I was with the regional hospital authority yesterday. It will tender a framework for about 150 machines a year: self-charging mobile robots with a six-axis collaborative arm on top, to fetch goods from stores and load laboratory benches. They replace night rounds that the hospitals can't staff.

The base is to be of the 300 kg class, counting all that stands on it. 200 kg of that is goods on the deck round the arm. The arm handles 10 kg at 1,200 mm from its shoulder. It mostly works at half that reach, with the base standing.

The robot must pass doors 900 mm wide and turn on the spot in a 1,200 mm aisle. Floors are dry, indoors and level, but worn, with dips of up to 10 mm under a wheel. Cruising speed is 1 m/s. Empty, it may weigh 280 kg at most because of the old service lifts.

It has to work for 4.5 hours between charges at a mean draw of 450 W, and find its own dock. The docks will be made to suit. Enclosure is IP20. Everything must stay under 60 V DC, since the hospitals' own technicians will do the repairs. They want to lock the supply off from outside and reach the electrics with the arm still in place.

Grippers are tendered separately, so the tool face is fixed: ISO 9409-1-50-4-M6. Detection of people is judged by ISO 3691-4, with its test pieces. There must be a stop button at both ends, and a way to free a person caught by the arm while drive power is off.

We are a sheet-metal and machine shop that builds in small series. We have no heat treatment, and can take on moulding tools for small pieces only.

**Design reasoning**

**A body that turns in 1,200 mm**

The aisle settles the plan before anything else. A steered wheel at the nose, with a fixed axle 300 mm behind the middle, swings the front corner on a radius of about 780 mm, so the base would need 1,560. Two driven wheels on the middle axle, turned against each other, let the base spin about its own centre. Even then a plain rectangle of 800 x 920 sweeps √(800² + 920²) = 1,219 mm. I sweep the cheeks back by 100 mm over the outer 225 of each corner. The furthest point is then 400 across and 360 along, and the circle is 1,076.

For person detection I put one safety scanner at the nose and one at the tail, in a slot between skirt and deck, 205 to 267 mm above the floor. I would like the slot lower. But the battery stands 140 high on a floor at 32, and the frame's webs end at 203.5, so a slot 40 mm lower would cut into both. A tube frame would be worse: 40 mm tubes, 24 above the floor, would put the battery's top at 204. I use an 8 mm S235 plate as floor, with 5 mm webs tenoned into it and welded.

**Grip on a dished floor**

With goods and payload the robot weighs about 474 kg. To accelerate at 0.5 m/s² takes 237 N, and rolling at 2% takes 93. Each 400 W gear motor gives 24 N m on a 160 mm wheel, which is 300 N, so the pair has 600 N in hand. At 860°/s the wheels run 1.2 m/s.

Six rigid wheels would hang the driven pair in the air over a 10 mm dip. Wheels on plain vertical springs would follow the dip, but their grip wouldn't grow with the load. So each drive wheel shares a rocking swing arm with the rear castor of its side. The pivot is 210 mm from the axle and 150 from the castor's swivel, so the tyre takes about 150/360, or 42%, of whatever comes down through the pivot. An 800 N gas spring adds to that. I estimate 1,550 N on both tyres empty and about 2,100 laden, still to be weighed. A wheel 10 mm low turns its arm about 2.0° against the plate, and the stops allow 2.7°.

A rocking base is a poor footing for a robot arm. The gas springs are therefore lockable, and lock whenever the wheel brakes close, so the parked base stands on six wheels. The nearest tipping line lies about 310 mm from the centre: 260 kg x 9.81 x 0.31 would give 791 N m of righting moment with an empty deck. A steel plate of 14 kg, 30 mm thick and screwed to the floor behind the wheel motors, makes it 833. The arm at full stretch uses 284 of it, and an estimated 615 if power fails while it moves.

**Ten kilograms at arm's length**

I give the arm links of 550 and 605 mm and 185 from the wrist to the tool face: 1,340 in all. Stretched level, the payload alone puts 10 x 9.81 x 1.34 = 131 N m on the shoulder. With the links I estimate 284, and 125 at the elbow. At the 1,200 asked for, the worst pose keeps the links level and bends the wrist, and the shoulder carries about 284 - 98 x 0.14 = 270.

Every joint is a hollow cartridge: frameless motor, 100:1 strain wave gear, spring-applied brake and two encoders. It is built on the bench and pushed into its housing. One size throughout would be simpler, but the sums forbid it. The middle size gives 2.3 x 100 x 0.65 = 150 N m all day, too little for the shoulder. The large one in the wrist would add 6.7 kg in reducers alone, 76 N m more at the shoulder. So there are three sizes, two of each:

- J1 and J2, size 32: 4.3 x 100 x 0.65 = 280 N m all day, 333 peak. The J2 brake holds 400, 1.4 times the load.
- J3 and J4, size 25: 150 N m against 125 at J3. J4 sees mainly the bent wrist, about 21.
- J5 and J6, size 17: 32 N m against about 21 at J5, with the load's centre at the tool face. Each 100 mm beyond adds 10. J6 carries only what hangs off centre.

J1 lifts nothing on a level floor. I limit it to 140 N m, because the parked tyres hold only about 300 about the upright axis. In a power cut, a 4 N m brake like J2's would load them with an estimated 285. So J1 has one of 1.8 N m, which holds 180 at the joint and loads the tyres with 285 x 1.8/4 = 128.

If power fails while the arm moves, the J2 brake could load the joint with an estimated 615 N m. The twelve output screws there clamp with 11 kN each: 12 x 11,000 x 0.15 x 0.036 = 713 N m before the joint slips. The upper arm's thinnest part has a section modulus of about 35 cm³, so it sees under 20 MPa. At the foot, the hardest pulled of eight M8 on a 196 circle takes 4 x 615/(8 x 0.196) = 1,570 N.

The T-shaped housings hold two cartridges at right angles. Milled from solid, the shoulder would start as 25 kg of aluminium for a piece of about 3. At 150 a year I have housings, links and foot sand cast in A356 on cores, with walls of 4 to 5 mm in housings and links, and the foundry heat treats them. We machine the seats. The round end caps are at most 150 across and come as three pairs, so they earn small moulds in PC-ABS.

One harness runs inside, 7.5 mm thick at the base and 3 at the tool, through cable tubes with bores of 15 and 8. Each joint twists it between a tie on one side and a clip or bush on the other, so no plug is pulled.

**Supply, and covers that leave from under the arm**

Sixteen lithium iron phosphate cells give 51.2 V and charge at 58.4, just under the limit. 42 Ah is 2,150 Wh, or 4.8 hours at 450 W. Three copper strips at the tail meet the dock. At 25 A a full charge takes about 1.7 hours.

A breaker behind a window in the rear skirt cuts off battery and chargers, and takes a lock from outside. Beside it sit a socket for a hand charger, and a key and selector. While it is held, the key feeds the brakes of the chosen joint or the wheels, with both drive contactors open.

The arm stands on a 20 mm plate, carried by a frame of 40 mm stainless tube, the 10 mm aluminium deck plate and four posts. Moulded shells 800 wide are beyond our tooling, so the covers are 1.5 mm steel sheet, laser cut, bent and welded. They are split across the middle. Forked tabs slide on pins, so with the deck disc's screws out, each shell half leaves toward nose or tail while the arm stays on. Fuses, contactors and wheel drivers then lie open from the side. The battery comes out forwards, after the front skirt and scanner.

Assembly runs the other way, from the inside out: welded chassis, swing arms from the sides, ballast, electrics and battery, posts, skirts and deck, frame and arm plate, shells, then the arm module by module.

**Against the hand-over note**

- Door: met, 800 wide with the arm folded. Aisle: met, 1,076.
- Speed: met, 1.2 m/s. Dips: met under a drive wheel or rear castor, where 10 mm uses at most 2.0 of 2.7°; to be tested under a front castor, which is rigid, so that a drive wheel may lose grip; the load left on that wheel has to be worked out first.
- 10 kg at 1,200 mm: to be tested, since the margins are thin and rest on estimated link masses. J2 carries 270 of 280 N m, and J5 31 of 32 with the load's centre 100 mm beyond the tool face.
- Deck load and 300 kg class: to be tested. If all 4,650 N stood on the castors, each would carry 1,163 of its 1,960. Goods spread over the 4 mm deck disc bend its overhang with 28 MPa, but a heavy box at the rim needs a proof load.
- Mass: to be weighed. I estimate 264 kg: 247 for the pieces, 14 for the ballast and 3 for the cables. The 16 left must cover scatter in plates and castings, the larger pack, the standby battery and the low scanners.
- Run time: to be tested with a new battery, since 4.8 h is only 6% over and counts on its whole charge, with no reserve; missed below 94% of its capacity. For 80%, usual at the end of its life, the pack must grow to 50 Ah: 2,025/(0.8 x 51.2) = 49.4. That adds about 4 kg. Grown upwards it would be 140 x 50/42 = 167 mm high, too much for the 150 mm opening in the front cross beam, so it has to be checked whether denser cells fit today's case. Voltage: 58.4 V on charge; to be tested when the wheels brake with a full battery, and if it passes 60 V, the drive rail needs a brake chopper. Docking by the scanners' data: to be tested. Tool face: met, four M6 on a 50 mm circle, with a 63 spigot and a 31.5 recess. Stop buttons: met, one each at nose and tail, 516 above the floor. Outside lock and access: met, by the lockable breaker in its window and the shells that slide off under the arm.
- IP20: to be tested with the finger probe at the service window.
- Freeing a person: missed with the breaker off or the battery flat, since it needs the 24 V supply; otherwise to be tested, with the loaded arm sinking slowly. A small 24 V standby battery, switched in by the key, must stand in for that whole supply and not feed the brakes alone, since without live joint boards the freed arm would drop; its size has to be worked out.
- ISO 3691-4: missed. The scanners look about 235 mm above the floor, over the 200 mm lying test piece, a foot or a pallet. A blind wedge of about 210 x 143 is also left beside each drive wheel. We must add low safety scanners that see the lying piece and both wedges. Their number and place have to be worked out, within the door and aisle widths.

Some further limits stay open. At the full 1,340 mm, J2 is 1% over its all-day torque, with only 49 N m left to accelerate. There and at 1,200 mm, J2 and J3 exceed their gears' rated 178 and 87 N m, as J5 does its 24 with the load's centre 100 mm beyond the tool face, so long work far out shortens gear life; by how much must be reckoned from the hospitals' share of such work. With its weaker brake, J1 runs on 4/1.8 = 2.2 times as far when the power is cut, and must be slowed if that proves too far. For tipping, 833 N m stand against 615, and a slower arm wouldn't widen that margin, since its brakes grip as hard at any speed. The 615 is also the torque at the joint alone: the stopped arm's sideways thrust on the shoulder, 874 mm above the floor, adds to it and must be calculated before release. About 250 N of thrust would use up the margin, since (833 - 615)/0.874 = 249; beyond that, the base needs more ballast or J2 a softer stop. Grip, run-on and tipping are to be proved by cutting the power on a weighed robot. The base must drive and park with the arm drawn in.

The low scanners, the standby battery and the larger pack aren't in the model that follows yet. It can't be released until the robot sees a person on the floor, frees one without its main battery, and stays put when the power is cut. The larger pack must be in by then too, unless the authority agrees that 4.5 hours from a new battery are enough. Its room must be settled first, because the beams round it are welded.

design.py (build123d, millimetres) builds the pieces and their assembly, and ends with product, the parts list, where each made piece names the folder of its shop programs. Its other words: bodies: what moves as one, the first standing still; joins: how the copies of a body hold; joints: a tree, each at 0 in the pose drawn; stops: copies that meet at the end of a range; loops: pins that close a linkage; couples: gears, screws, belts and cables; rolls: how it runs on the floor; cables: drawn only; order: each copy with the way it comes from, and how far; show: about six seconds of the product at work; along: threaded on before the wire is fixed; carries: the load of its use; yearly: how many are made in a year; spec: the ratings, loads, sizes and flows of such a product; drives: what moves each axis; tools: tool points with their payload. Part 1 of 5:

FILE: design.py
"""Self-charging mobile manipulator: a differential-drive base of the 300 kg class with a six-axis, 10 kg collaborative arm."""

import functools
import math
from types import SimpleNamespace as Sizes

from build123d import *


# ---------------------------------------------------------------- standard sizes
PITCH = {2: 0.4, 2.5: 0.45, 3: 0.5, 4: 0.7, 5: 0.8, 6: 1, 8: 1.25, 10: 1.5}  # ISO 261 coarse
CLEAR = {2.5: 2.9, 3: 3.4, 4: 4.5, 5: 5.5, 6: 6.6, 8: 9, 10: 11}  # ISO 273 medium
CAP_HEAD = {2.5: 4.5, 3: 5.5, 4: 7, 5: 8.5, 6: 10, 8: 13, 10: 16}  # ISO 4762
NUT = {4: (7, 3.2, 5), 5: (8, 4.7, 6.2)}  # ISO 10511: across flats, height of the hexagon, whole height
WASHER = (5.3, 10, 1)  # ISO 7089 M5
CLINCH = {3: (4.2, 6.3, 1.5), 4: (5.4, 7.9, 2)}  # self-clinching nuts: hole, body, height
RIVET_NUT = Sizes(m=6, hole=9, head=13, high=1.5, behind=11.2, thread=6.5)
PIN_SEAT = {3: 2.98, 6: 5.97, 8: 7.97}  # reamed press seats for ISO 2338 m6 pins
SUNK_HEAD = 2.24  # ISO 10642: head over thread diameter
LEAD_IN = 0.5

# ---------------------------------------------------------------- body
WIDTH, LENGTH = 800, 920
NOSE_X, SIDE_Y = 175, 360  # corners of the swept-back cheeks
NOSE_R, CORNER_R = 150, 4.5
SKIN = 1.5  # sheet of skirt, liner and shell; also their tabs' bend radius
SEAM = 2  # between the front and rear halves
PLATE_Z, PLATE_T = 24, 8
FLOOR_Z = PLATE_Z + PLATE_T
SKIRT_TOP = 205
DECK_Z, DECK_T = 267, 10
DECK_TOP = DECK_Z + DECK_T
SHELL_TOP = 586
SEAT_Z = SHELL_TOP - SKIN  # the arm's seat
DISC_D, DISC_T = 710, 4
TAB_REACH, TAB_HOLE = 26, 17  # from the sheet's middle
COVER_PIN, PIN_PROUD, TAB_PLAY = (6, 12), 4, 0.8  # the covers' forked tabs slide onto these pins
LINER_APEX, LINER_SIDE = (55, 343), (394, 110)
STOP_Z, START_Z, LAMP_Z, LAMP_PITCH, LAMP_D = 516, 90, 570, 57, 6
STOP_HOLE, START_HOLE = 22.3, 25.2  # IEC 60947-5-1 panel hole; 25 mm push button
PORT_ALONG, PORT_Z, PORT_WINDOW = 129, 120, (170, 46)  # along the right cheek from the nose's corner
PORT_PANEL, PORT_RECESS, PORT_STUDS = (186, 76, 12), 9, (150, 62)
PORTS = [(-54, 7, 26, 10), (-54, -10, 22, 10), (2, 9, 26, 10), (2, -8, 28, 6), (54, 2, 18, 16)]  # x, y, width, height
PORT_SCREWS = [(-26, 0), (30, 0)]
PORT_MODULE = (150, 31, 22)
CHARGE_Z, CHARGE_WINDOW, CHARGE_PLATE, CHARGE_SCREWS, CHARGE_PLAY = 105, (170, 100), (270, 120, 10), (240, 96), 1
BRACKET, BRACKET_T, BRACKET_HOLES = (30, 54), 4, (26, 44)  # width and foot; these hold the charge plate, so that the skirt carries no lead
# The service panel lies so deep behind its window that the rear skirt slides off past a 20 mm lock on the breaker.
SERVICE_X, SERVICE_Y, SERVICE_Z, SERVICE_WINDOW = 365, 192, 170, (176, 44)  # in the right side
SERVICE_PANEL, SERVICE_T, SERVICE_HOLES = (188, 168, 29), 3, (18, 120)  # length, height, and reach of foot and wing; holes from the face, and apart
WING_START = 12  # above the foot
BREAKER_ALONG, INLET_ALONG, RELEASE_ALONG, SELECTOR_ALONG = 56, 4, -32, -68
BREAKER, BREAKER_BEZEL, BREAKER_SCREWS, BREAKER_STUDS = (64, 38, 48), (32, 37), (52.4, 19), (35, 19)  # two poles
AERIAL_Z, AERIAL, AERIAL_STUD = 530, (46, 15), (12, 14)  # outside both rear cheeks
STRIP, STRIP_PITCH, STRIP_SCREWS, STRIP_SUNK = (140, 20, 5), 30, 70, 4
STRIP_SLEEVE = 8  # brass, so that the terminals are clamped through metal
FAN, FAN_PITCH, FAN_X, FAN_Z = (80, 25), 71.5, 70, 370
VENT_SLOT, VENT_PITCH = (60, 5), 9

# ---------------------------------------------------------------- chassis and running gear
WEB_T, WEB_TOP, WEB_PLAY, TENON_PLAY = 5, SKIRT_TOP - SKIN, 0.3, 0.7
FRAME_X, FRAME_END, BEAM_Y, BEAM_END = 160, 400, 290, 390
TENON, FRAME_TENONS, BEAM_TENONS = (40, 6), (-170, 170), (-340, 340)
PORTAL, LUG, LUG_X = (290, 150), 30, 330
CASTOR_X, CASTOR_Y, CASTOR_H, CASTOR_TRAIL = 230, 360, 92, 20
CASTOR_WHEEL, CASTOR_GAP, CASTOR_PLATE, CASTOR_HOLES = (65, 21), 12, (90, 70, 5), (72, 52)
CASTOR_SWAY = 4  # a rear castor comes so far forward at its swing arm's stop; ahead of it the rear beam is welded on its front only
PAD_T, SHOE_T, SHOE_SCREWS = 10, 12, 26
POST_D, POST_X, POST_Y, POST_THREAD = 40, 200, 185, 21
WHEEL_D, WHEEL_W, WHEEL_HUB, WHEEL_X = 160, 50, 40, 305  # WHEEL_X: its inner face
AXLE_Z, AXLE_D, WHEEL_WASHER, KEY = WHEEL_D / 2, 20, (32, 4), (6, 28)  # DIN 6885 key
# Each swing arm rocks between a drive wheel and a rear castor. A gas spring presses its wheel's end down, so that the two tyres carry about 1550 N of the empty robot.
# Whenever the wheels' brakes close, both springs lock where the floor has put them: the base then stands on six wheels, and its rear castors are the tipping line.
SWING_X, SWING_T, SWING_H, PIVOT_Y = 279, 34, 40, 210
PIVOT_Z = CASTOR_H + SHOE_T + SWING_H / 2
SWING_STOP, SWING_KNEE, SWING_END = -90, -115, 185  # from the pivot
SWING_AXLE, SWING_BOSS, ROD_HOLE = (-PIVOT_Y, AXLE_Z - PIVOT_Z), 48, 22
GEAR_D, GEAR_L, GEAR_PILOT, GEAR_PCD, SERVO = 90, 88, 60, 76, (60, 136)
PIVOT_D, BUSH = 16, (18, 12, 24, 1)  # bush: seat, length, flange, flange thickness
BLOCK, FORK_GAP, FORK_FLOOR, BLOCK_HOLES = (62, 56, 110), 36.4, 68, (36, 32)
ROD_D, ROD_NECK, SLEEVE_D, ROD_HEAD, TRAVEL = 16, 19, 30, 6, 5  # TRAVEL: each way at the stop, 10 at the wheel
STRUT = Sizes(length=182, tube=22, rod=10, eye=(20, 9.6), neck=30, body=105, stroke=40, head=(17, 30))  # lockable gas spring, as fitted; head: its solenoid over the upper eye
STRUT_PIN = Sizes(d=10, length=10, m=8, thread=13, head=(16, 7))  # ISO 7379
SWING_STRUT, STRUT_HOLE = (-140, -11), 26  # lower eye from the pivot; way through the deck
STRUT_BLOCK, STRUT_BLOCK_HOLES = (20, 50, 30), 32
BATTERY, BATTERY_Y, BATTERY_EAR, BATTERY_HOLES = (280, 280, 140), -197, 16, 220
KEEPER, REBATE, KEEPER_HOLES = (70, 30, 10), (13.5, 3.5), (44, 0, 0, 7)
SCANNER_Y, SCANNER_Z, SCANNER_COLLAR, SCANNER_HOLES = 400, 150, 94, (60, 50)
STAND, STAND_T, STAND_FOOT = (124, 80), 3, 30
BALLAST, BALLAST_Y, BALLAST_HOLES, BALLAST_SUNK = (280, 220, 30), 165, (240, 180), (11, 7)  # on the floor behind the wheel motors

# ---------------------------------------------------------------- enclosure frame
RAIL, HEAD_RAIL, TUBE, UPRIGHT_Y = (60, 500, 8), (60, 340, 12), (40, 3), 140
RAIL_SCREWS, HEAD_SCREWS = (-232, -60, 60, 232), (-90, 0, 90)
ARM_PLATE, HEAD_SUNK, HARNESS_HOLE, DISC_SCREWS = (460, 380, 20), (18, 11), 60, (300, 330)
HEAD_Z = SEAT_Z - ARM_PLATE[2] - HEAD_RAIL[2]
SHELF_Z, SHELF, SHELF_T, SHELF_DROP, SHELF_SCREWS = 420, (440, 120), 3, (90, 22), (26, 76)  # M6 at 50 pitch
RISER_X, RISER_Y, RISER = 290, 305, (110, 40)
INTERFACE_BOARD, INTERFACE_HOLES, INTERFACE_AT, INTERFACE_LIFT = (120, 80), (110, 70), (110, 220), 10
BOARD_T = 1.6

# Bought electrical units: case, screw pattern, screw, terminals on top, places
EAR_T, TERMINAL = 3, (10, 6)
UNITS = {
    "Wheel driver": Sizes(case=(100, 70, 36), screws=(114, 50), m=4, terminals=[(0, -22), (0, 22), (36, 0), (-36, 0), (22, -22), (-22, 22), (22, 22)], at=[(302, -175, DECK_TOP), (-302, -175, DECK_TOP)]),
    "Contactor": Sizes(case=(44, 44, 56), screws=(58, 0), m=5, terminals=[(12, 4), (-12, 4), (0, -13)], at=[(-300, 262, DECK_TOP), (-300, 200, DECK_TOP)]),
    "Precharge relay": Sizes(case=(44, 38, 30), screws=(56, 0), m=4, terminals=[(12, 10), (-12, 10), (0, -8)], at=[(-300, 135, DECK_TOP)]),
    "Charge relay": Sizes(case=(44, 38, 36), screws=(56, 0), m=4, terminals=[(-12, -10), (12, -10), (0, 8)], at=[(300, 265, DECK_TOP)]),
    "Charge diode": Sizes(case=(70, 44, 30), screws=(84, 0), m=4, terminals=[(x, y) for y in (10, -10) for x in (24, 0, -24)], at=[(300, 200, DECK_TOP)]),
    "Main fuse": Sizes(case=(64, 30, 30), screws=(78, 0), m=5, terminals=[(22, 0), (-22, 0)], at=[(300, -95, DECK_TOP)]),
    "Supply block": Sizes(case=(84, 44, 30), screws=(98, 0), m=5, terminals=[*[(x, -11) for x in (-30, -10, 10, 30)], *[(x, 11) for x in (-30, -10, 30)]], at=[(300, 130, DECK_TOP)]),
    "Bus block": Sizes(case=(90, 44, 30), screws=(104, 0), m=5, terminals=[(x, 0) for x in range(-32, 33, 16)], at=[(-300, -95, DECK_TOP)]),
    "Logic block": Sizes(case=(36, 60, 30), screws=(48, 0), m=4, terminals=[(-8, 20), (8, 20), (8, 0), (8, -20), (-8, -20)], at=[(-300, -250, DECK_TOP)]),
    "Converter": Sizes(case=(110, 170, 45), screws=(124, 140), m=4, terminals=[(10, 72), (32, 72)], at=[(-305, -200, FLOOR_Z)]),
    "Computer": Sizes(case=(124, 160, 60), screws=(138, 130), m=4, terminals=[*[(x, 68) for x in range(-50, 15, 16)], (-52, 50)], at=[(305, -198, FLOOR_Z)]),
    "Inertial unit": Sizes(case=(30, 40, 16), screws=(42, 0), m=4, terminals=[(0, 8)], at=[(0, 20, FLOOR_Z)]),
    "Arm controller": Sizes(case=(290, 220, 120), screws=(306, 180), m=5, terminals=[(0, 0), (20, 0), (-120, -50), (-80, 80), (100, -80), (-120, -80), (120, 30)], at=[(0, 0, DECK_TOP)]),
    "Safety controller": Sizes(case=(130, 90, 36), screws=(144, 70), m=4, terminals=[*[(x, y) for y in (-30, 30) for x in range(-50, 51, 20)], *[(x, 0) for x in (10, 30, 50)]], at=[(-110, 220, SHELF_Z)]),
    "Router": Sizes(case=(110, 80, 30), screws=(124, 60), m=4, terminals=[*[(x, 26) for x in (-36, -12, 12, 36)], *[(x, -26) for x in (-36, -12, 12)]], at=[(110, -220, SHELF_Z)]),
    "Sounder": Sizes(case=(46, 46, 30), screws=(60, 0), m=4, terminals=[(0, 0)], at=[(112, 325, FLOOR_Z)]),
}

# ---------------------------------------------------------------- arm
SHOULDER_Z, UPPER_ARM, FOREARM, TO_FLANGE = 874, 550, 605, 185
POSE = (32, 42, 88, -5, 42, -10)
LIMITS = (360, 135, 150, 360, 170, 360)
GAP = 1  # between two links
CARRIER_FLANGE, OUTPUT_PLATE, OUTPUT_LIP, OUTPUT_SPIGOT = 5, 4, 3, 5
SEAL_CORD, SEAL_GROOVE = 1.5, (2, 1)
GLIDE_RING = (1.9, 0.7)  # width, thickness; it runs in the link's bore, and the O-ring under it stands still
BEARING_PRESS, BEARING_SLIDE = 0.006, 0.015  # k5 on the shaft, G6 in the carrier
DOWEL, OUTPUT_DOWEL, DOWEL_ANGLE = (3, 8), (3, 12), 15  # the longer one reaches from the reducer's output into the link
# Steel clamp rings spread the 11 and 7 kN of each M5 and M4 output screw to about 50 MPa on the casting. At a friction of 0.15 those joints slip at 710 and 360 N m.
CLAMP_T = 4
# An encoder ring slides on its seat by RING_SHIFT either way: it is pushed against a 0.4 feeler on its reader, and its set screw is tightened there.
RING_T, RING_GAP, RING_SHIFT, RING_PLAY = 4, 2.5, 1, 0.03
RING_SCREW, MOTOR_SCREW_ANGLE, OUTPUT_SCREW_ANGLE = (2, 4), 90, 180
# Each ring has 32 and 31 pole pairs side by side. Its field halves every 0.45 mm or less, so a reader 0.4 from its own ring sees under 0.1% of the other.
READER = (5, 5, 2.1)
SOCKET, SOCKET_PINS, SOCKET_HOLE = (14, 6, 10), (-4.2, 0.8), 2.2  # keyed 2 + 4 pole bus connector
SUPPORT_LIFT, SUPPORT_T, SUPPORT_RELIEF = 7.5, 6, 0.5  # cable support over each drive board
JOURNAL_PLAY, TUBE_GLUE = 0.01, 0.04  # at the cable tube's two ends
PILLAR = Sizes(m=3, thread=8.5, sunk=2.5, spigot=(5.98, 1.8), recess=(6, 2), play=1)  # two carry each support; play: in the board's notches
GAP_PAD, GAP_PAD_X = (11, 38, 2.5), -29  # as pressed over a large board's six transistors
HARNESS = (7.5, 5.5, 5.5, 4.5, 4.5, 3)  # its diameter in each joint
GRIP = 0.5  # by which clips and bushes squeeze it
TONGUE = Sizes(width=4, thick=2.5, high=5.5, root=1, groove=(3, 0.7))  # on a support, for the tie
TIE = Sizes(width=2.5, t=1, head=(5, 3.6, 4.7), z=2.5)
EYE_SLEEVE = Sizes(wall=0.5, length=12, proud=2)  # rubber on the harness, from a support's eye to beyond its tie
P_CLIP, CLIP_SPACER = Sizes(width=10, t=1.2, hole=4.4, reach=10.5), (4.3, 7, 10)
HANGER, HANGER_T, HANGER_HOLES, HANGER_CLIP = (30, 62, 36), 3, (38, 54), 26  # bracket under the arm plate: width, foot and drop
STANDOFF_ANGLE, BRAKE_ANGLE, PHASE_ANGLE, COIL_ANGLE = 0, 30, 180, 102
PHASE_PITCH, PHASE_SLOT, COIL_PITCH = 3.5, (5, 12, 2.4), 1.25


def polar(radius, angle):
    return radius * math.cos(math.radians(angle)), radius * math.sin(math.radians(angle))


def drive(**given):
    """A joint cartridge. Its z points out of the housing, from the seat of the reducer's flange."""
    g = Sizes(**given)
    g.input_z = g.out_z + 1 - g.length
    g.rotor_z = g.input_z - 1.5
    g.stack_z = g.rotor_z - 2
    g.drum_z = g.input_z + 4 - g.in_screw
    g.wall_z = g.stack_z - g.stack - g.winding - 1.5
    g.back_z = g.wall_z - g.bearing[2] - 2.5
    g.brake_z = g.back_z - g.brake[1]
    g.tail_z = g.brake_z - 0.5 - RING_T
    g.board_z = g.back_z - g.standoff
    g.tube_z = g.board_z - BOARD_T - RING_GAP - RING_T
    g.support_z = g.board_z - BOARD_T - SUPPORT_LIFT
    g.floor_z = g.out_z + OUTPUT_PLATE
    g.step_z = g.flange + g.m + 1.5
    g.tail, g.ring_seat, g.flats = g.bearing[0] - 0.2, g.bearing[0] - 1, g.bearing[0] - 1.4
    g.phase_way, g.phase_lead, g.coil_lead = polar(g.lead_r, PHASE_ANGLE), polar(g.board.pcd / 2 - 1.5, PHASE_ANGLE), polar(g.board.d / 2 - 5.5, COIL_ANGLE)
    g.way, g.spigot_z = g.tube[0] - 2 * g.tube[1], g.floor_z + OUTPUT_SPIGOT
    g.spot_face, g.tube_seat = g.out_pcd + 2.5 * g.m, g.tube[0] - 1
    g.pillar, g.pillar_screw = g.back_z - g.support_z, g.standoff + 20
    g.groove_d = g.od - 2
    return g


# Drive boards with their supports; pillar_at: radius and angle; bay: a bite out of the support, for the neighbouring joint's harness
LARGE_BOARD = Sizes(d=88, hole=27, pcd=77, m=3, socket=(33, 9), ring=45, track=18.4, pole=2, eye=9, bearing=(17, 23, 4), hub=30, pillar=11, pillar_at=(41, 138), ear=11, bay=0)
SMALL_BOARD = Sizes(d=62, hole=15, pcd=53, m=2.5, socket=(22, 7.5), ring=30, track=11.2, pole=1.28, eye=6, bearing=(10, 15, 4), hub=20, pillar=8, pillar_at=(29, 143), ear=9, bay=24)
D32 = drive(size=32, od=147, flange=11, pcd=132, m=5, body=115, depth=32.5, out_z=25, length=65.5, bore=36, shaft=44, out_d=97, out_pcd=72, in_d=54, in_pcd=45, in_m=4,
            stator=115, stack=25, winding=6.5, gap_d=87, rotor=72, rim=2.8, slots=24, bearing=(30, 42, 7), brake=(68, 23, 59, 50), cup=121, shaft_bore=25, tube=(19, 2), lead_r=50, lead=2.6,
            board=LARGE_BOARD, standoff=30, pilot=56, web=10, in_screw=25, flange_screw=25, out_screw=25, brake_screw=25, thread=11)
D25 = drive(size=25, od=115, flange=9, pcd=102, m=4, body=90, depth=27.5, out_z=21, length=55.5, bore=29, shaft=35, out_d=76, out_pcd=57, in_d=42, in_pcd=35.5, in_m=3,
            stator=85, stack=23, winding=5.5, gap_d=63, rotor=51, rim=2.2, slots=18, bearing=(25, 37, 7), brake=(68, 18, 59, 50), cup=94, shaft_bore=21, tube=(19, 2), lead_r=37, lead=2.6,
            board=LARGE_BOARD, standoff=25, pilot=44, web=7, in_screw=25, flange_screw=25, out_screw=20, brake_screw=20, thread=12.5)
D17 = drive(size=17, od=84, flange=7, pcd=74, m=3, body=64, depth=28.5, out_z=20, length=56.5, bore=19, shaft=24, out_d=54, out_pcd=40, in_d=32, in_pcd=25.5, in_m=3,
            stator=60, stack=10, winding=4.5, gap_d=43, rotor=33, rim=1.8, slots=18, bearing=(17, 26, 5), brake=(44, 13, 37, 30), cup=68, shaft_bore=13.5, tube=(12, 2), lead_r=25, lead=1.6,
            board=SMALL_BOARD, standoff=20, pilot=30, web=4, in_screw=16, flange_screw=20, out_screw=12, brake_screw=16, thread=9)

# Caps: diameter, height, opening under it, screw circle, screw, thickness of the ring that it is screwed to
SHOULDER_CAP = Sizes(d=150, h=12, opening=102, pcd=118, m=4, ring=8)
ELBOW_CAP = Sizes(d=119, h=10, opening=74, pcd=90, m=4, ring=8)
WRIST_CAP = Sizes(d=80, h=7, opening=48, pcd=60, m=3, ring=6)
CAP_WALL, CAP_SEAT, CAP_DRAFT = 2.5, 3, 0.3
CAP_LIP, CAP_SEAL_Z = 5, 2.5  # the lip squeezes an O-ring in the opening by a fifth
for cap in (SHOULDER_CAP, ELBOW_CAP, WRIST_CAP):
    cap.groove_d = cap.opening + 2 * SEAL_GROOVE[1]
    cap.seal = cap.groove_d - 2 * SEAL_CORD
SPOT_FACE = 2  # depth of the screws' seats in a cast web

# T housings: the barrel lies along y as (y, radius), the leg along x as (x, radius)
SHOULDER = Sizes(drive=D32, cap=SHOULDER_CAP, barrel=[(-92, 77), (-55, 83.5), (0, 86.5), (55, 85.5), (94, 83)], leg=[(0, 80), (90, 82.5), (208, 84)], blend=8, wall=5, ring=18)
ELBOW = Sizes(drive=D25, cap=ELBOW_CAP, barrel=[(-75, 61), (-45, 65.5), (0, 67.5), (45, 66.5), (73, 65)], leg=[(0, 62), (70, 64), (170, 65)], blend=8, wall=4.5, ring=17)
WRIST = Sizes(drive=D17, cap=WRIST_CAP, barrel=[(-53, 43), (-30, 49), (0, 51.5), (50, 50), (84, 47.5)], leg=[(0, 46.5), (50, 46.5), (125, 46)], blend=5, wall=4, ring=14)
for tee in (SHOULDER, ELBOW, WRIST):
    tee.far, tee.seam, tee.reach = tee.barrel[0][0], tee.barrel[-1][0], tee.leg[-1][0]

# Hubs of the two long links: place along the link, the housing that they face, and (y, radius) at the middle and under the cap
SHOULDER_HUB = Sizes(x=0, tee=SHOULDER, middle=(142, 81), top=(188, 76))
ELBOW_HUB = Sizes(x=UPPER_ARM, tee=ELBOW, middle=(108, 64), top=(145, 61))
WRIST_HUB = Sizes(x=FOREARM, tee=WRIST, middle=(110, 46), top=(133, 42))
HUB_BLEND = 2.2

# Upper arm: x, inner y, outer y, half width; flat flanks between two crowned faces
UPPER_ROWS = [(0, 99, 185, 75), (110, 98, 183, 73), (220, 95, 174, 66), (330, 89, 162, 60), (440, 81, 148, 58), (550, 78, 139, 59)]
UPPER_CROWN, UPPER_EDGE, UPPER_WALL = (7, 17), 11, 4.5
# Forearm: x, inner y, outer y, half width; oval, cranked out of its collar
FORE_ROWS = [(180, -52, 59, 55), (210, -45, 88, 58), (240, -26, 111, 58), (270, 10, 125, 57), (302, 41, 131, 55), (340, 62, 133, 52), (382, 74, 134, 49), (426, 81, 134, 47),
             (470, 86, 133, 45), (515, 88, 132, 44), (560, 89, 130, 42), (605, 90, 128, 40)]
FORE_WALL = 4.5
FORE_LANE, SLEEVE = 121.5, Sizes(bore=4.6, d=6, length=28, x=546)  # the harness and its sleeve in the way to the wrist hub
FORE_CHANNEL = (20, 8, 38)  # that way's width, height and length
COLLAR, COLLAR_END, COLLAR_CROWN, COLLAR_EDGE, COLLAR_BLEND = (65, 62), 243, 5, 6, 5
WINDOW_D, COVER_SCREW_R, COVER_SCREW_ANGLE = 70, 46, 22  # way for the driver to the J4 screws

FOOT_D, FOOT_RIM, FOOT_WAIST, FOOT_PCD, FOOT_SEAT, SCALLOP_D = 220, 25, (92, 50), 196, 14, 18
FOOT_H = SHOULDER_Z - SHOULDER.reach - GAP - SEAT_Z
FOOT_HOLLOW, FOOT_SPOT_FACE = (166, 140), 90
NOTCH, NOTCH_R, NOTCH_ANGLE = (8, 18), 105, -45
FOOT_SOCKET_X, FOOT_SOCKET_Z, FOOT_SPOT = 102, 25, 35  # the plug's coupling ring turns 3 above the deck disc

TOOL_D, TOOL_END, TOOL_ROOM = 92, 42, 64  # heights from the seat of the J6 reducer
BOSS_REACH, BOSS_W, BOSS_Z, BOSS_R = 58, 52, 13, (11, 6)
TOOL_PART = 8  # depth of the buttons and the socket
TOOL_PORT_Z, TOOL_BUTTON_Y, TOOL_SOCKET_ANGLE, TOOL_FLAT = 31.5, 12, -67.5, 44.7
TOOL_BOARD_LIFT, TOOL_PLUG_R, TOOL_BUS_X = 3.5, 22, -17
FLANGE_D, FLANGE_T, FLANGE_PILOT, FLANGE_PCD = 90, 6.5, 2.5, 77
ISO_FACE = Sizes(spigot=63, high=6.5, recess=31.5, deep=6.2, pcd=50, m=6, thread=8, dowel=6)  # ISO 9409-1-50-4-M6

UP, DOWN = (Align.CENTER, Align.CENTER, Align.MIN), (Align.CENTER, Align.CENTER, Align.MAX)


# ---------------------------------------------------------------- patterns, sketches and features
def circle_of(pcd, count, start=0):
    return [polar(pcd / 2, start + k * 360 / count) for k in range(count)]


def corners_of(dx, dy, x=0, y=0):
    return sorted({(x + i * dx / 2, y + j * dy / 2) for i in (-1, 1) for j in (-1, 1)})


def level(z):
    return Plane.XY.offset(z)


def under(z):
    """A face at height z that looks down; its x is kept, so its y is turned round."""
    return Plane((0, 0, z), x_dir=(1, 0, 0), z_dir=(0, 0, -1))


def outline(points, plane=Plane.XY):
    """A closed sketch through (x, y) or (x, y, corner radius); a list among the points is a smooth curve through its own."""
    runs = [p if isinstance(p, list) else [p] for p in points]
    with BuildSketch(plane) as sketch:
        with BuildLine():
            for run, following in zip(runs, runs[1:] + runs[:1]):
                if len(run) > 1:
                    (ThreePointArc if len(run) == 3 else Spline)(*[p[:2] for p in run])
                Line(run[-1][:2], following[0][:2])
        make_face()
        for x, y, radius in (p for run in runs for p in run if len(p) == 3):
            fillet(sketch.vertices().sort_by_distance((x, y, 0))[0], radius)
    return sketch.sketch


def turned(*profile, mode=Mode.ADD):
    """Revolves a section of (diameter, z) about the z axis."""
    return revolve(outline([(d / 2, *rest) for d, *rest in profile], Plane.XZ), Axis.Z, mode=mode)


def holes(face, spots, d, depth):
    with Locations(face):
        with Locations(*spots):
            Cylinder(d / 2, depth, align=DOWN, mode=Mode.SUBTRACT)


def drill_depth(m, thread):
    return thread + math.ceil(6 * PITCH[m]) / 2


def blind_threads(face, spots, m, thread):
    holes(face, spots, m, thread)
    holes(face, spots, m - PITCH[m], drill_depth(m, thread))


def countersunk(face, spots, m, depth):
    holes(face, spots, CLEAR[m], depth)
    with Locations(face):
        with Locations(*spots):
            Cone(m / 2, SUNK_HEAD * m / 2, (SUNK_HEAD - 1) * m / 2, align=DOWN, mode=Mode.SUBTRACT)


def pads(face, spots, width, height, radius, amount, mode=Mode.ADD):
    """Rounded rectangles raised on a face, or sunk into it."""
    with BuildSketch(face) as sketch:
        with Locations(*spots):
            RectangleRounded(width, height, radius)
    return extrude(sketch.sketch, amount, mode=mode)


def pockets(face, spots, width, height, radius, depth):
    return pads(face, spots, width, height, radius, -depth, Mode.SUBTRACT)


def studs(face, spots, d, height):
    with Locations(face):
        with Locations(*spots):
            Cylinder(d / 2, height, align=UP)


def hexagon(face, flats, amount, mode=Mode.ADD):
    with BuildSketch(face) as sketch:
        RegularPolygon(flats / 2, 6, major_radius=False)
    return extrude(sketch.sketch, amount, mode=mode)


def ring(bore, outside, z0, z1, edge=0):
    with BuildPart() as part:
        turned((bore, z0), (outside, z0), (outside, z1), (bore, z1))
        if edge:
            chamfer(part.edges().filter_by(GeomType.CIRCLE), edge)
    return part.part


CENTRE = [(0, 0)]


# ---------------------------------------------------------------- fasteners
@functools.cache
def make_cap_screw(m, length):
    """ISO 4762."""
    head, tip = CAP_HEAD[m], 0.12 * m
    with BuildPart() as screw:
        turned((0, -length), (m - 2 * tip, -length), (m, tip - length), (m, 0), (head, 0), (head, m), (0, m))
        hexagon(level(m), 0.8 * m, -0.55 * m, Mode.SUBTRACT)
    return screw.part


@functools.cache
def make_button_screw(m, length):
    """ISO 7380."""
    tip = 0.12 * m
    with BuildPart() as screw:
        turned((0, -length), (m - 2 * tip, -length), (m, tip - length), (m, 0), (1.9 * m, 0), (1.9 * m, 0.12 * m), (0.9 * m, 0.55 * m), (0, 0.55 * m))
        hexagon(level(0.55 * m), 0.6 * m, -0.33 * m, Mode.SUBTRACT)
    return screw.part


@functools.cache
def make_sunk_screw(m, length):
    """ISO 10642."""
    tip = 0.1 * m
    with BuildPart() as screw:
        turned((0, -length), (m - 2 * tip, -length), (m, tip - length), (m, (1 - SUNK_HEAD) * m / 2), (SUNK_HEAD * m, 0), (0, 0))
        hexagon(level(0), 0.6 * m, -0.44 * m, Mode.SUBTRACT)
    return screw.part


@functools.cache
def make_set_screw(m, length):
    """ISO 4026."""
    tip = 0.12 * m
    with BuildPart() as screw:
        turned((0, -length), (m - 2 * tip, -length), (m, tip - length), (m, 0), (0, 0))
        hexagon(level(0), 0.45 * m, -0.75 * m, Mode.SUBTRACT)
    return screw.part


def make_nut(thread, flats, height):
    with BuildPart() as nut:
        hexagon(level(0), flats, height)
        Hole(thread / 2)
    return nut.part


def make_lock_nut(m):
    """ISO 10511."""
    flats, height, whole = NUT[m]
    with BuildPart() as nut:
        hexagon(level(0), flats, height)
        with Locations(level(height)):
            Cone(0.47 * flats, 0.4 * flats, whole - height, align=UP)
        Hole(m / 2)
    return nut.part


def make_clinch_nut(m):
    shank, body, height = CLINCH[m]
    with BuildPart() as nut:
        turned((m, -0.9), (shank, -0.9), (shank, 0), (body, 0), (body, height), (m, height))
    return nut.part


def make_rivet_nut():
    """As set in the upright's wall."""
    n, wall = RIVET_NUT, TUBE[1]
    with BuildPart() as nut:
        turned((n.m, -n.behind), (n.hole, -n.behind), (n.hole, -wall - 1.6), (n.head - 1, -wall - 1.6), (n.head - 1, -wall), (n.hole, -wall), (n.hole, 0), (n.head, 0), (n.head, n.high),
               (n.m + 1.2, n.high), (n.m + 1.2, n.thread - n.behind), (n.m, n.thread - n.behind))
    return nut.part


def make_pin(d, length):
    """ISO 2338."""
    with BuildPart() as pin:
        Cylinder(d / 2, length, align=UP)
        chamfer(pin.edges().filter_by(GeomType.CIRCLE), d / 10)
    return pin.part


def make_clinch_stud(m, length):
    with BuildPart() as stud:
        turned((0, 0), (m, 0), (m, length - 0.5), (m - 1, length), (0, length))
    return stud.part


def make_spacer(bore, outside, height):
    return ring(bore, outside, 0, height)


def make_standoff(m, height):
    with BuildPart() as standoff:
        hexagon(level(0), m + 2.5, height)
        Cylinder(m / 2, 6, align=DOWN)
        holes(level(height), CENTRE, m, 6)
    return standoff.part


# ---------------------------------------------------------------- joint cartridge
def make_reducer_housing(g):
    top, seat, bore = g.out_z - OUTPUT_LIP - 1, g.out_d + 0.9, g.shaft + 0.9
    with BuildPart() as case:
        turned((bore, -g.depth), (g.body - 1.6, -g.depth), (g.body, 0.8 - g.depth), (g.body, 0), (g.od, 0), (g.od, g.flange), (g.body, g.flange), (g.body, top), (seat, top), (seat, 2), (bore, 2))
        holes(level(g.flange), circle_of(g.pcd, 12), g.m + 0.5, g.flange)
    return case.part


def make_reducer_output(g):
    with BuildPart() as disc:
        turned((g.shaft + 0.9, 2.3), (g.out_d, 2.3), (g.out_d, g.out_z - LEAD_IN), (g.out_d - 2 * LEAD_IN, g.out_z), (g.shaft + 0.9, g.out_z))
        holes(level(g.out_z), circle_of(g.out_pcd, 12), g.m, 1.5 * g.m)
        holes(level(g.out_z), circle_of(g.out_pcd, 1, DOWEL_ANGLE), OUTPUT_DOWEL[0] + 0.03, OUTPUT_PLATE + 1)
    return disc.part


def make_wave_generator(g):
    with BuildPart() as shaft:
        turned((g.bore, g.input_z), (g.in_d - 0.6, g.input_z), (g.in_d, g.input_z + 0.3), (g.in_d, -g.depth - 0.4), (g.shaft, -g.depth - 0.4), (g.shaft, g.out_z + 1), (g.bore, g.out_z + 1))
        holes(under(g.input_z), circle_of(g.in_pcd, 6), g.in_m, 5)
    return shaft.part


def make_stator(g):
    back, outer, inner = g.stack_z - g.stack, g.stator - 2 * g.rim, g.gap_d + 2.6
    with BuildPart() as stator:
        turned((g.gap_d, g.stack_z), (inner, g.stack_z), (inner, g.stack_z + g.winding, 2), (outer, g.stack_z + g.winding, 2), (outer, g.stack_z), (g.stator, g.stack_z),
               (g.stator, back), (outer, back), (outer, back - g.winding, 2), (inner, back - g.winding, 2), (inner, back), (g.gap_d, back))
        with Locations((0, 0, back)):
            with PolarLocations(g.gap_d / 2, g.slots, 5):
                Box(2, 1.2, g.stack, align=UP, mode=Mode.SUBTRACT)
    return stator.part


def make_rotor(g):
    return ring(g.rotor, g.gap_d - 1.2, g.rotor_z - g.stack - 4, g.rotor_z, 0.4)


def rotor_shaft_section(g):
    """Outside from the tail to the collar, and inside from the collar's recess to the bore."""
    seat, drum, collar, front, shoulder = g.bearing[0] + BEARING_PRESS, g.rotor - 0.04, g.rotor + 4, g.input_z + 3, g.bearing[0] + 2
    step, neck = g.wall_z - g.bearing[2], g.tail_z + RING_T + RING_SHIFT
    outside = [(g.ring_seat - 0.6, g.tail_z), (g.ring_seat, g.tail_z + 0.3), (g.ring_seat, neck), (g.tail, neck), (g.tail, step - 0.5), (seat, step), (seat, g.wall_z),
               (shoulder, g.wall_z), (shoulder, g.drum_z), (drum - 1, g.drum_z), (drum, g.drum_z + LEAD_IN), (drum, g.rotor_z), (collar, g.rotor_z), (collar, front)]
    inside = [(g.in_d + 1.02, front), (g.in_d + 0.02, front - LEAD_IN), (g.in_d + 0.02, g.input_z), (g.shaft_bore, g.input_z), (g.shaft_bore, g.tail_z)]
    return outside, inside


def make_rotor_shaft(g):
    outside, inside = rotor_shaft_section(g)
    with BuildPart() as shaft:
        turned(*outside, *inside)
        holes(under(g.drum_z), circle_of(g.in_pcd, 6), CLEAR[g.in_m], g.input_z - g.drum_z)
        with Locations((0, 0, g.tail_z)):  # flats that drive the brake disc
            with PolarLocations(g.flats / 2 + 2, 2, 90):
                Box(4, g.tail, g.back_z - 3 - g.tail_z, align=UP, mode=Mode.SUBTRACT)
    return shaft.part


def carrier_section(g):
    """Outside from the back to the flange, and inside from the flange to the back."""
    cup, rim, stator, ledge, seat = g.cup - 0.06, g.od + 1.5, g.stator + 0.05, g.stator - 2, g.bearing[1] + BEARING_SLIDE
    back, floor, hole = g.stack_z - g.stack, g.wall_z - g.bearing[2] - 1, g.bearing[1] - 4
    outside = [(cup - 2, g.back_z), (cup, g.back_z + 1), (cup, -CARRIER_FLANGE), (rim, -CARRIER_FLANGE), (rim, 0)]
    step = [(g.body + 0.05, -g.depth - 1), (stator + 1, -g.depth - 1), (stator, -g.depth - 1.5)] if g.stator < g.body else []
    inside = [(g.body + 1.05, 0), (g.body + 0.05, -LEAD_IN), *step, (stator, back), (ledge, back),
              (ledge, g.wall_z), (seat + 0.6, g.wall_z), (seat, g.wall_z - 0.3), (seat, floor), (hole, floor), (hole, g.back_z)]
    return outside, inside


def pillar_spots(board):
    radius, angle = board.pillar_at
    return [polar(radius, side * angle) for side in (-1, 1)]


def make_motor_carrier(g):
    outside, inside = carrier_section(g)
    wall = g.wall_z - g.back_z
    with BuildPart() as carrier:
        turned(*outside, *inside)
        add(ring(g.groove_d, g.od + 2, -1 - SEAL_GROOVE[0], -1), mode=Mode.SUBTRACT)
        holes(level(0), circle_of(g.pcd, 12), CLEAR[g.m], CARRIER_FLANGE)
        holes(level(0), circle_of(g.pcd, 1, DOWEL_ANGLE), PIN_SEAT[DOWEL[0]], CARRIER_FLANGE)
        holes(level(g.wall_z), circle_of(g.board.pcd, 3, STANDOFF_ANGLE) + circle_of(g.brake[2], 3, BRAKE_ANGLE), g.board.m, wall)
        pockets(level(g.wall_z), [g.phase_way], *PHASE_SLOT, wall)
        holes(under(g.back_z), pillar_spots(g.board), *PILLAR.recess)
        blind_threads(under(g.back_z), pillar_spots(g.board), PILLAR.m, PILLAR.thread)
    return carrier.part


def make_bearing_ring(size, outer):
    bore, outside, width = size
    pitch, ball = (bore + outside) / 2, (outside - bore) / 4
    with BuildPart() as race:
        add(ring(*((pitch + 0.6 * ball, outside) if outer else (bore, pitch - 0.6 * ball)), -width, 0, 0.3))
        with Locations((0, 0, -width / 2)):
            Torus(pitch / 2, ball / 2 + 0.04 * outer, mode=Mode.SUBTRACT if outer else Mode.ADD)
    return race.part


def make_wave_washer(g):
    return ring(g.bearing[1] - 4, g.bearing[1] - 0.4, g.wall_z - g.bearing[2] - 1, g.wall_z - g.bearing[2])


def make_o_ring(bore):
    with BuildPart() as seal:
        Torus((bore + SEAL_CORD) / 2, SEAL_CORD / 2)
    return seal.part


def make_glide_ring(g):
    width, thick = GLIDE_RING
    return ring(g.od + 2 - 2 * thick, g.od + 2, -width / 2, width / 2)


def make_brake_coil(g):
    """Magnet, springs, armature and cover plate of the brake."""
    outside, thick, pcd, disc = g.brake
    bore, slot = g.tail + 2, g.brake_z + 2
    with BuildPart() as coil:
        turned((bore, g.back_z), (outside, g.back_z), (outside, g.brake_z), (bore, g.brake_z), (bore, slot), (disc + 1, slot), (disc + 1, slot + 3.4), (bore, slot + 3.4))
        holes(level(g.back_z), circle_of(pcd, 3, BRAKE_ANGLE), CLEAR[g.board.m], thick)
        holes(level(g.brake_z + 3), circle_of(pcd, 3, BRAKE_ANGLE), CAP_HEAD[g.board.m] + 0.7, 3)
    return coil.part


def make_brake_disc(g):
    with BuildPart() as disc:
        with BuildSketch(level(g.brake_z + 2.2)):
            Circle(g.brake[3] / 2)
            with BuildSketch(mode=Mode.SUBTRACT):
                Circle(g.tail / 2 + 0.05)
                Rectangle(g.brake[3], g.flats + 0.1, mode=Mode.INTERSECT)
        extrude(amount=3)
    return disc.part


def ring_screw_seat(tip_r, angle, ring_z):
    """The outer end of the set screw of an encoder ring."""
    return Plane((*polar(tip_r + RING_SCREW[1], angle), ring_z + RING_T / 2), x_dir=(0, 0, 1), z_dir=(*polar(1, angle), 0))


def motor_screw(g):
    return ring_screw_seat(g.flats / 2, MOTOR_SCREW_ANGLE, g.tail_z)


def output_screw(g):
    return ring_screw_seat(g.tube_seat / 2, OUTPUT_SCREW_ANGLE, g.tube_z)


def ring_screw_hole(g, seat):
    holes(seat.offset(g.board.ring / 2), CENTRE, RING_SCREW[0], g.board.ring / 2 + RING_SCREW[1] + 1)


def make_motor_encoder(g):
    """Its set screw bears on a flat of the rotor shaft."""
    with BuildPart() as encoder:
        add(ring(g.ring_seat + RING_PLAY, g.board.ring, g.tail_z, g.tail_z + RING_T))
        ring_screw_hole(g, motor_screw(g))
    return encoder.part


def make_output_encoder(g):
    """Sits next to the cable tube's bearing, on a seat that is turned in one chucking with the journal."""
    with BuildPart() as encoder:
        add(ring(g.tube_seat + RING_PLAY, g.board.ring, g.tube_z, g.tube_z + RING_T))
        ring_screw_hole(g, output_screw(g))
    return encoder.part


def make_encoder_reader():
    with BuildPart() as reader:
        Box(*READER, align=UP)
    return reader.part


def output_flange_section(g):
    """Outside from the spigot to the lip; the recess on the reducer; the tube's seat."""
    top, lip, pilot, recess, tube = g.spigot_z, g.out_z - OUTPUT_LIP, g.pilot - 0.06, g.out_d + 0.04, g.board.bearing[0]
    outside = [(pilot - 1, top), (pilot, top - LEAD_IN), (pilot, g.floor_z), (g.out_d + 5, g.floor_z), (g.out_d + 6, g.floor_z - LEAD_IN), (g.out_d + 6, lip)]
    inside = [(recess + 1, lip), (recess, lip + LEAD_IN), (recess, g.out_z), (g.shaft + 2, g.out_z), (g.shaft + 2, g.out_z + 2), (tube + 0.6, g.out_z + 2), (tube, g.out_z + 2.3), (tube, top)]
    return outside, inside


def make_output_flange(g):
    outside, inside = output_flange_section(g)
    with BuildPart() as flange:
        turned(*outside, *inside)
        holes(level(g.floor_z), circle_of(g.out_pcd, 12), CLEAR[g.m], OUTPUT_PLATE)
        holes(level(g.floor_z), circle_of(g.out_pcd, 1, DOWEL_ANGLE), PIN_SEAT[DOWEL[0]], OUTPUT_PLATE)
    return flange.part


def make_clamp_ring(g):
    """Lies under the output screws' heads, and carries the link's harness clip."""
    with BuildPart() as clamp:
        add(ring(g.pilot + 2, g.spot_face - 1, 0, CLAMP_T))
        holes(level(CLAMP_T), circle_of(g.out_pcd, 12), CLEAR[g.m], CLAMP_T)
        holes(level(CLAMP_T), circle_of(g.out_pcd, 1, DOWEL_ANGLE), 4, CLAMP_T)
    return clamp.part


def cable_tube_section(g):
    """Outside, from each end inward: journal and ring seat; the neck that is bonded in the output flange, up to its shoulder."""
    bore, _, width = g.board.bearing
    journal, neck, end, seat_end = bore - JOURNAL_PLAY, bore - TUBE_GLUE, g.support_z - width + SUPPORT_RELIEF, g.tube_z + RING_T + RING_SHIFT
    back = [(journal - 0.6, end), (journal, end + 0.3), (journal, g.tube_z), (g.tube_seat, g.tube_z + LEAD_IN), (g.tube_seat, seat_end), (g.tube[0], seat_end)]
    front = [(neck - 0.6, g.spigot_z), (neck, g.spigot_z - 0.3), (neck, g.out_z + 2), (g.tube[0], g.out_z + 2)]
    return back, front


def make_cable_tube(g):
    back, front = cable_tube_section(g)
    with BuildPart() as tube:
        turned((g.way, back[0][1]), *back, *front[::-1], (g.way, g.spigot_z))
    return tube.part


def make_grommet(g):
    with BuildPart() as grommet:
        turned((g.way - 1.6, -4), (g.way - 0.4, -4), (g.way + 0.3, -2), (g.way + 0.3, 0), (g.way + 3, 0), (g.way + 3, 0.8), (g.way - 1.6, 0.8, 0.7))
    return grommet.part


def make_harness_bush(g, d):
    """Grips the harness in the mouth of a cable tube, and leads it out over a flare."""
    bore, mouth = d - GRIP, g.way + 0.2
    with BuildPart() as bush:
        turned((bore, -13), (g.way - 0.4, -13), (g.way + 0.3, -11), (g.way + 0.3, 0), (g.way + 3, 0), (g.way + 3, 0.8), (mouth, 0.8), (bore, -2.6, 11))
    return bush.part


def sleeved(d):
    return d + 2 * EYE_SLEEVE.wall


def make_eye_sleeve(d):
    return ring(d, sleeved(d), EYE_SLEEVE.proud - EYE_SLEEVE.length, EYE_SLEEVE.proud)


def make_harness_tie(harness):
    """As drawn tight round the harness's sleeve and a support's tongue, which meet at the origin."""
    d, back = sleeved(harness), TONGUE.thick - TONGUE.groove[1]
    with BuildPart() as tie:
        with BuildSketch():
            for grow, mode in ((TIE.t, Mode.ADD), (0, Mode.SUBTRACT)):
                half = TONGUE.width / 2 + grow
                with BuildSketch(mode=mode):
                    side = [(half, back + grow), (half, -TONGUE.root), (d / 2 + grow, -d / 2)]
                    Polygon(*[(-x, y) for x, y in side], *side[::-1], align=None)
                    with Locations((0, -d / 2)):
                        Circle(d / 2 + grow)
        extrude(amount=TIE.width / 2, both=True)
        with Locations((0, back + TIE.t + TIE.head[1] / 2)):
            Box(*TIE.head)
    return tie.part


def clip_height(d):
    """Of the harness's middle, over the seat of its clip."""
    return P_CLIP.t + (d - GRIP) / 2


def make_harness_clip(d):
    """As screwed shut; the harness runs along x."""
    c, r = P_CLIP, clip_height(d)
    with BuildPart() as clip:
        with BuildSketch(Plane.YZ):
            with Locations((-c.reach, 0)):
                Rectangle(c.reach + c.width / 2, 2 * c.t, align=Align.MIN)
            with Locations((-c.reach, r)):
                Circle(r)
                Circle(r - c.t, mode=Mode.SUBTRACT)
        extrude(amount=c.width / 2, both=True)
        fillet(clip.edges().filter_by(Axis.Z).group_by(Axis.Y)[-1], 0.4 * c.width)
        Hole(c.hole / 2)
    return clip.part


def support_plan(board):
    ears = pillar_spots(board)
    with BuildSketch() as plan:
        radius, angle = board.pillar_at
        flank = angle - math.degrees(math.acos((board.hub - board.ear) / 2 / radius))
        ear = [(ears[1][0] + x, ears[1][1] + y) for x, y in (polar(board.ear / 2, a) for a in (flank, angle, 180))]
        add(outline([[polar(board.hub / 2, a) for a in (-flank, 0, flank)], ear, [(x, -y) for x, y in ear[::-1]]]))
        if board.bay:
            with Locations((ear[-1][0], 0)):
                Circle(board.bay / 2, mode=Mode.SUBTRACT)
    return plan.sketch


PEDESTAL_H = SUPPORT_LIFT - GAP_PAD[2]


def make_cable_support(board):
    """Carries the cable tube's bearing, and the tongue to which the harness is tied.
    The large one's pedestal takes the power stage's heat to the pillars and the motor carrier: with the air, 2.5 K/W."""
    (_, seat, width), (slot, sunk) = board.bearing, TONGUE.groove
    with BuildPart() as support:
        extrude(support_plan(board), SUPPORT_T, dir=(0, 0, 1))
        with Locations((0, board.eye / 2 + TONGUE.thick, SUPPORT_T)):
            Box(TONGUE.width, TONGUE.thick + TONGUE.root, TONGUE.high, align=(Align.CENTER, Align.MAX, Align.MIN))
            with Locations((0, 0, TIE.z)):
                Box(TONGUE.width, 2 * sunk, slot, mode=Mode.SUBTRACT)
        if board is LARGE_BOARD:
            with Locations((GAP_PAD_X, 0)):
                Box(*GAP_PAD[:2], PEDESTAL_H, align=DOWN)
        Hole(board.eye / 2)
        holes(under(0), CENTRE, seat + RING_PLAY, width)
        holes(under(0), CENTRE, seat - 2, width + SUPPORT_RELIEF)
        lead_in(under(0), seat + RING_PLAY)
        lead_in(under(width + SUPPORT_RELIEF), board.eye)
        holes(under(0), pillar_spots(board), *PILLAR.recess)
        holes(level(SUPPORT_T), pillar_spots(board), PILLAR.recess[0], PILLAR.sunk)
        holes(level(SUPPORT_T), pillar_spots(board), CLEAR[PILLAR.m], SUPPORT_T)
    return support.part


def pillar_end(g):
    """Outside, from the spigot's end to its shoulder at z = 0."""
    d, length = PILLAR.spigot
    return [(d - 0.6, -length), (d, 0.3 - length), (d, 0), (g.board.pillar, 0)]


def make_pillar(g):
    end = [(CLEAR[PILLAR.m], -PILLAR.spigot[1]), *pillar_end(g)]
    with BuildPart() as pillar:
        turned(*end, *[(d, g.pillar - z) for d, z in end[::-1]])
    return pillar.part


def make_gap_pad():
    with BuildPart() as pad:
        Box(*GAP_PAD, align=DOWN)
    return pad.part

def drive_board_plan(board):
    radius, angle = board.pillar_at
    with BuildSketch() as plan:
        Circle(board.d / 2)
        for side in (-1, 1):
            with PolarLocations(radius + board.pillar, 1, side * angle):
                SlotCenterToCenter(2 * board.pillar, board.pillar + PILLAR.play, mode=Mode.SUBTRACT)
    return plan.sketch


def make_drive_board(board):
    with BuildPart() as pcb:
        extrude(drive_board_plan(board), BOARD_T)
        Hole(board.hole / 2)
        holes(level(BOARD_T), circle_of(board.pcd, 3, STANDOFF_ANGLE), board.m + 0.2, BOARD_T)
        holes(level(BOARD_T), [spot for x in SOCKET_PINS for spot in corners_of(0, 2 * board.socket[1], board.socket[0] + x)], SOCKET_HOLE, BOARD_T)
    return pcb.part


def make_bus_socket():
    with BuildPart() as socket:
        Box(*SOCKET, align=UP)
        chamfer(socket.edges().filter_by(Axis.Z).group_by(Axis.X)[-1], 1.8)  # key
    return socket.part


# ---------------------------------------------------------------- arm links
def barrel_seat(tee, x=0):
    """The frame of the cartridge in a housing's barrel."""
    return Plane((x, tee.seam + CARRIER_FLANGE, 0), x_dir=(-1, 0, 0), z_dir=(0, 1, 0))


def leg_seat(tee):
    return Plane((tee.reach + CARRIER_FLANGE, 0, 0), x_dir=(0, -1, 0), z_dir=(1, 0, 0))


def far_face(tee):
    return Plane((0, tee.far, 0), x_dir=(0, 0, 1), z_dir=(0, -1, 0))


def hub_face(hub):
    return Plane((hub.x, hub.top[0], 0), x_dir=(0, 0, 1), z_dir=(0, 1, 0))


def about_y(points, x=0, side=-1):
    """A body of revolution from (y, radius), about the joint axis at x."""
    plane = Plane((x, 0, 0), x_dir=(0, 1, 0), z_dir=(0, 0, -side))
    with BuildPart() as part:
        revolve(outline(points, plane), Axis((x, 0, 0), (0, 1, 0)))
    return part.part


def about_x(points):
    with BuildPart() as part:
        revolve(outline(points, under(0)), Axis.X)
    return part.part


def tee_body(tee):
    with BuildPart() as body:
        add(about_y([(tee.far, 0), tee.barrel, (tee.seam, 0)]))
        add(about_x([(0, 0), tee.leg, (tee.reach, 0)]))
        crotch = [e for e in body.edges().filter_by(GeomType.BSPLINE) if e.bounding_box().size.Z > 1]
        fillet(crotch, tee.blend)
    return body.part


def tee_room(tee, past=1):
    """The hollow of a T housing."""
    bore, opening = tee.drive.cup / 2, tee.cap.opening / 2
    back, front, end = tee.far + tee.cap.ring, tee.seam - tee.ring, tee.reach - tee.ring
    barrel = [(y, r - tee.wall) for y, r in tee.barrel]
    leg = [(x, r - tee.wall) for x, r in tee.leg]
    with BuildPart() as room:
        add(about_y([(tee.far - past, 0), (tee.far - past, opening), (back, opening), [(back + 1, barrel[0][1] + 1.5, 3), *barrel[1:-1], (front - 3, barrel[-1][1] + 1, 3)],
                     (front, bore), (tee.seam + past, bore), (tee.seam + past, 0)]))
        add(about_x([(0, 0), [*leg[:-1], (end - 6, leg[-1][1], 4)], (end, bore), (tee.reach + past, bore), (tee.reach + past, 0)]))
    return room.part


def lead_in(face, d):
    with Locations(face):
        Cone(d / 2 - LEAD_IN, d / 2 + LEAD_IN, 2 * LEAD_IN, align=DOWN, mode=Mode.SUBTRACT)


def cap_seat(face, cap, drilled):
    holes(face.offset(SEAL_GROOVE[0] / 2 - CAP_SEAL_Z), CENTRE, cap.groove_d, SEAL_GROOVE[0])
    holes(face, circle_of(cap.pcd, 2), cap.m, drilled)


def make_housing(tee):
    """T housing for two cartridges at right angles."""
    g = tee.drive
    with BuildPart() as housing:
        add(tee_body(tee))
        add(tee_room(tee), mode=Mode.SUBTRACT)
        for seat in (barrel_seat(tee), leg_seat(tee)):
            face = seat.offset(-CARRIER_FLANGE)
            lead_in(face, g.cup)
            blind_threads(face, circle_of(g.pcd, 12), g.m, g.thread)
            holes(face, circle_of(g.pcd, 1, DOWEL_ANGLE), DOWEL[0] + 0.1, 5)
        cap_seat(far_face(tee), tee.cap, tee.cap.ring + 2)
    return housing.part


def make_shoulder_housing():
    return make_housing(SHOULDER)


def make_elbow_housing():
    return make_housing(ELBOW)


def make_wrist_housing():
    return make_housing(WRIST)


def output_pocket(g, web):
    """Section of the stepped pocket by which a link sits on a cartridge: seal bore, room for the reducer, pilot bore."""
    mouth, skirt, inner = GAP - CARRIER_FLANGE, g.od + 2, g.body + 4
    return [(skirt + 2 * LEAD_IN, mouth), (skirt, mouth + LEAD_IN), (skirt, g.step_z), (inner, g.step_z), (inner, g.floor_z), (g.pilot + 2 * LEAD_IN, g.floor_z),
            (g.pilot, g.floor_z + LEAD_IN), (g.pilot, g.floor_z + web)]


def output_seat(g, seat, web=None):
    web = web or g.web
    pocket = output_pocket(g, web + 0.1)
    revolve(outline([(0, pocket[0][1]), *[(d / 2, z) for d, z in pocket], (0, pocket[-1][1])], Plane(seat.location * Plane.XZ.location)), Axis(seat.origin, seat.z_dir), mode=Mode.SUBTRACT)
    holes(seat.offset(g.floor_z + web), circle_of(g.out_pcd, 12), CLEAR[g.m], web)
    holes(seat.offset(g.floor_z + web), circle_of(g.out_pcd, 1, DOWEL_ANGLE), DOWEL[0] + 0.1, web)


def web_y(hub):
    return hub.tee.seam + CARRIER_FLANGE + hub.tee.drive.floor_z + hub.tee.drive.web


def hub_body(hub):
    mouth = hub.tee.seam + GAP
    return about_y([(mouth, 0), [(mouth, hub.tee.barrel[-1][1]), hub.middle, hub.top], (hub.top[0], 0)], hub.x, 1 if hub is ELBOW_HUB else -1)


def hub_cup(hub):
    """The metal round a hub's pocket."""
    radius = hub.tee.barrel[-1][1] + 1
    return about_y([(hub.tee.seam, 0), (hub.tee.seam, radius), (web_y(hub) + SPOT_FACE, radius, 4), (web_y(hub) + SPOT_FACE, 0)], hub.x, 1 if hub.x else -1)


def hub_chamber(hub, stock=0, past=1):
    """The room under a hub's cap, where the screws sit and the harness turns."""
    cap, top = hub.tee.cap, hub.top[0]
    opening, radius, floor = cap.opening / 2 - stock, hub.top[1] - hub.tee.wall, web_y(hub) + SPOT_FACE
    return about_y([(floor, 0), (floor, radius, 3), (top - cap.ring, radius, 3), (top - cap.ring, opening), (top + past, opening), (top + past, 0)], hub.x, 1 if hub.x else -1)


def hub_seats(hub):
    cap = hub.tee.cap
    holes(hub_face(hub), CENTRE, hub.tee.drive.spot_face, hub.top[0] - web_y(hub))
    output_seat(hub.tee.drive, barrel_seat(hub.tee, hub.x))
    cap_seat(hub_face(hub), cap, cap.ring + 1)


@functools.cache
def upper_beam(wall=0):
    sections = []
    for x, inner, outer, half in UPPER_ROWS:
        y0, y1, z, edge = inner + wall, outer - wall, half - wall, UPPER_EDGE - wall
        low, high = y0 + UPPER_CROWN[0] * z / half, y1 - UPPER_CROWN[1] * z / half
        sections.append(outline([[(low, z, edge), (y0, 0), (low, -z, edge)], [(high, -z, edge), (y1, 0), (high, z, edge)]], Plane.YZ.offset(x)))
    with BuildPart() as beam:
        loft(sections)
    return beam.part
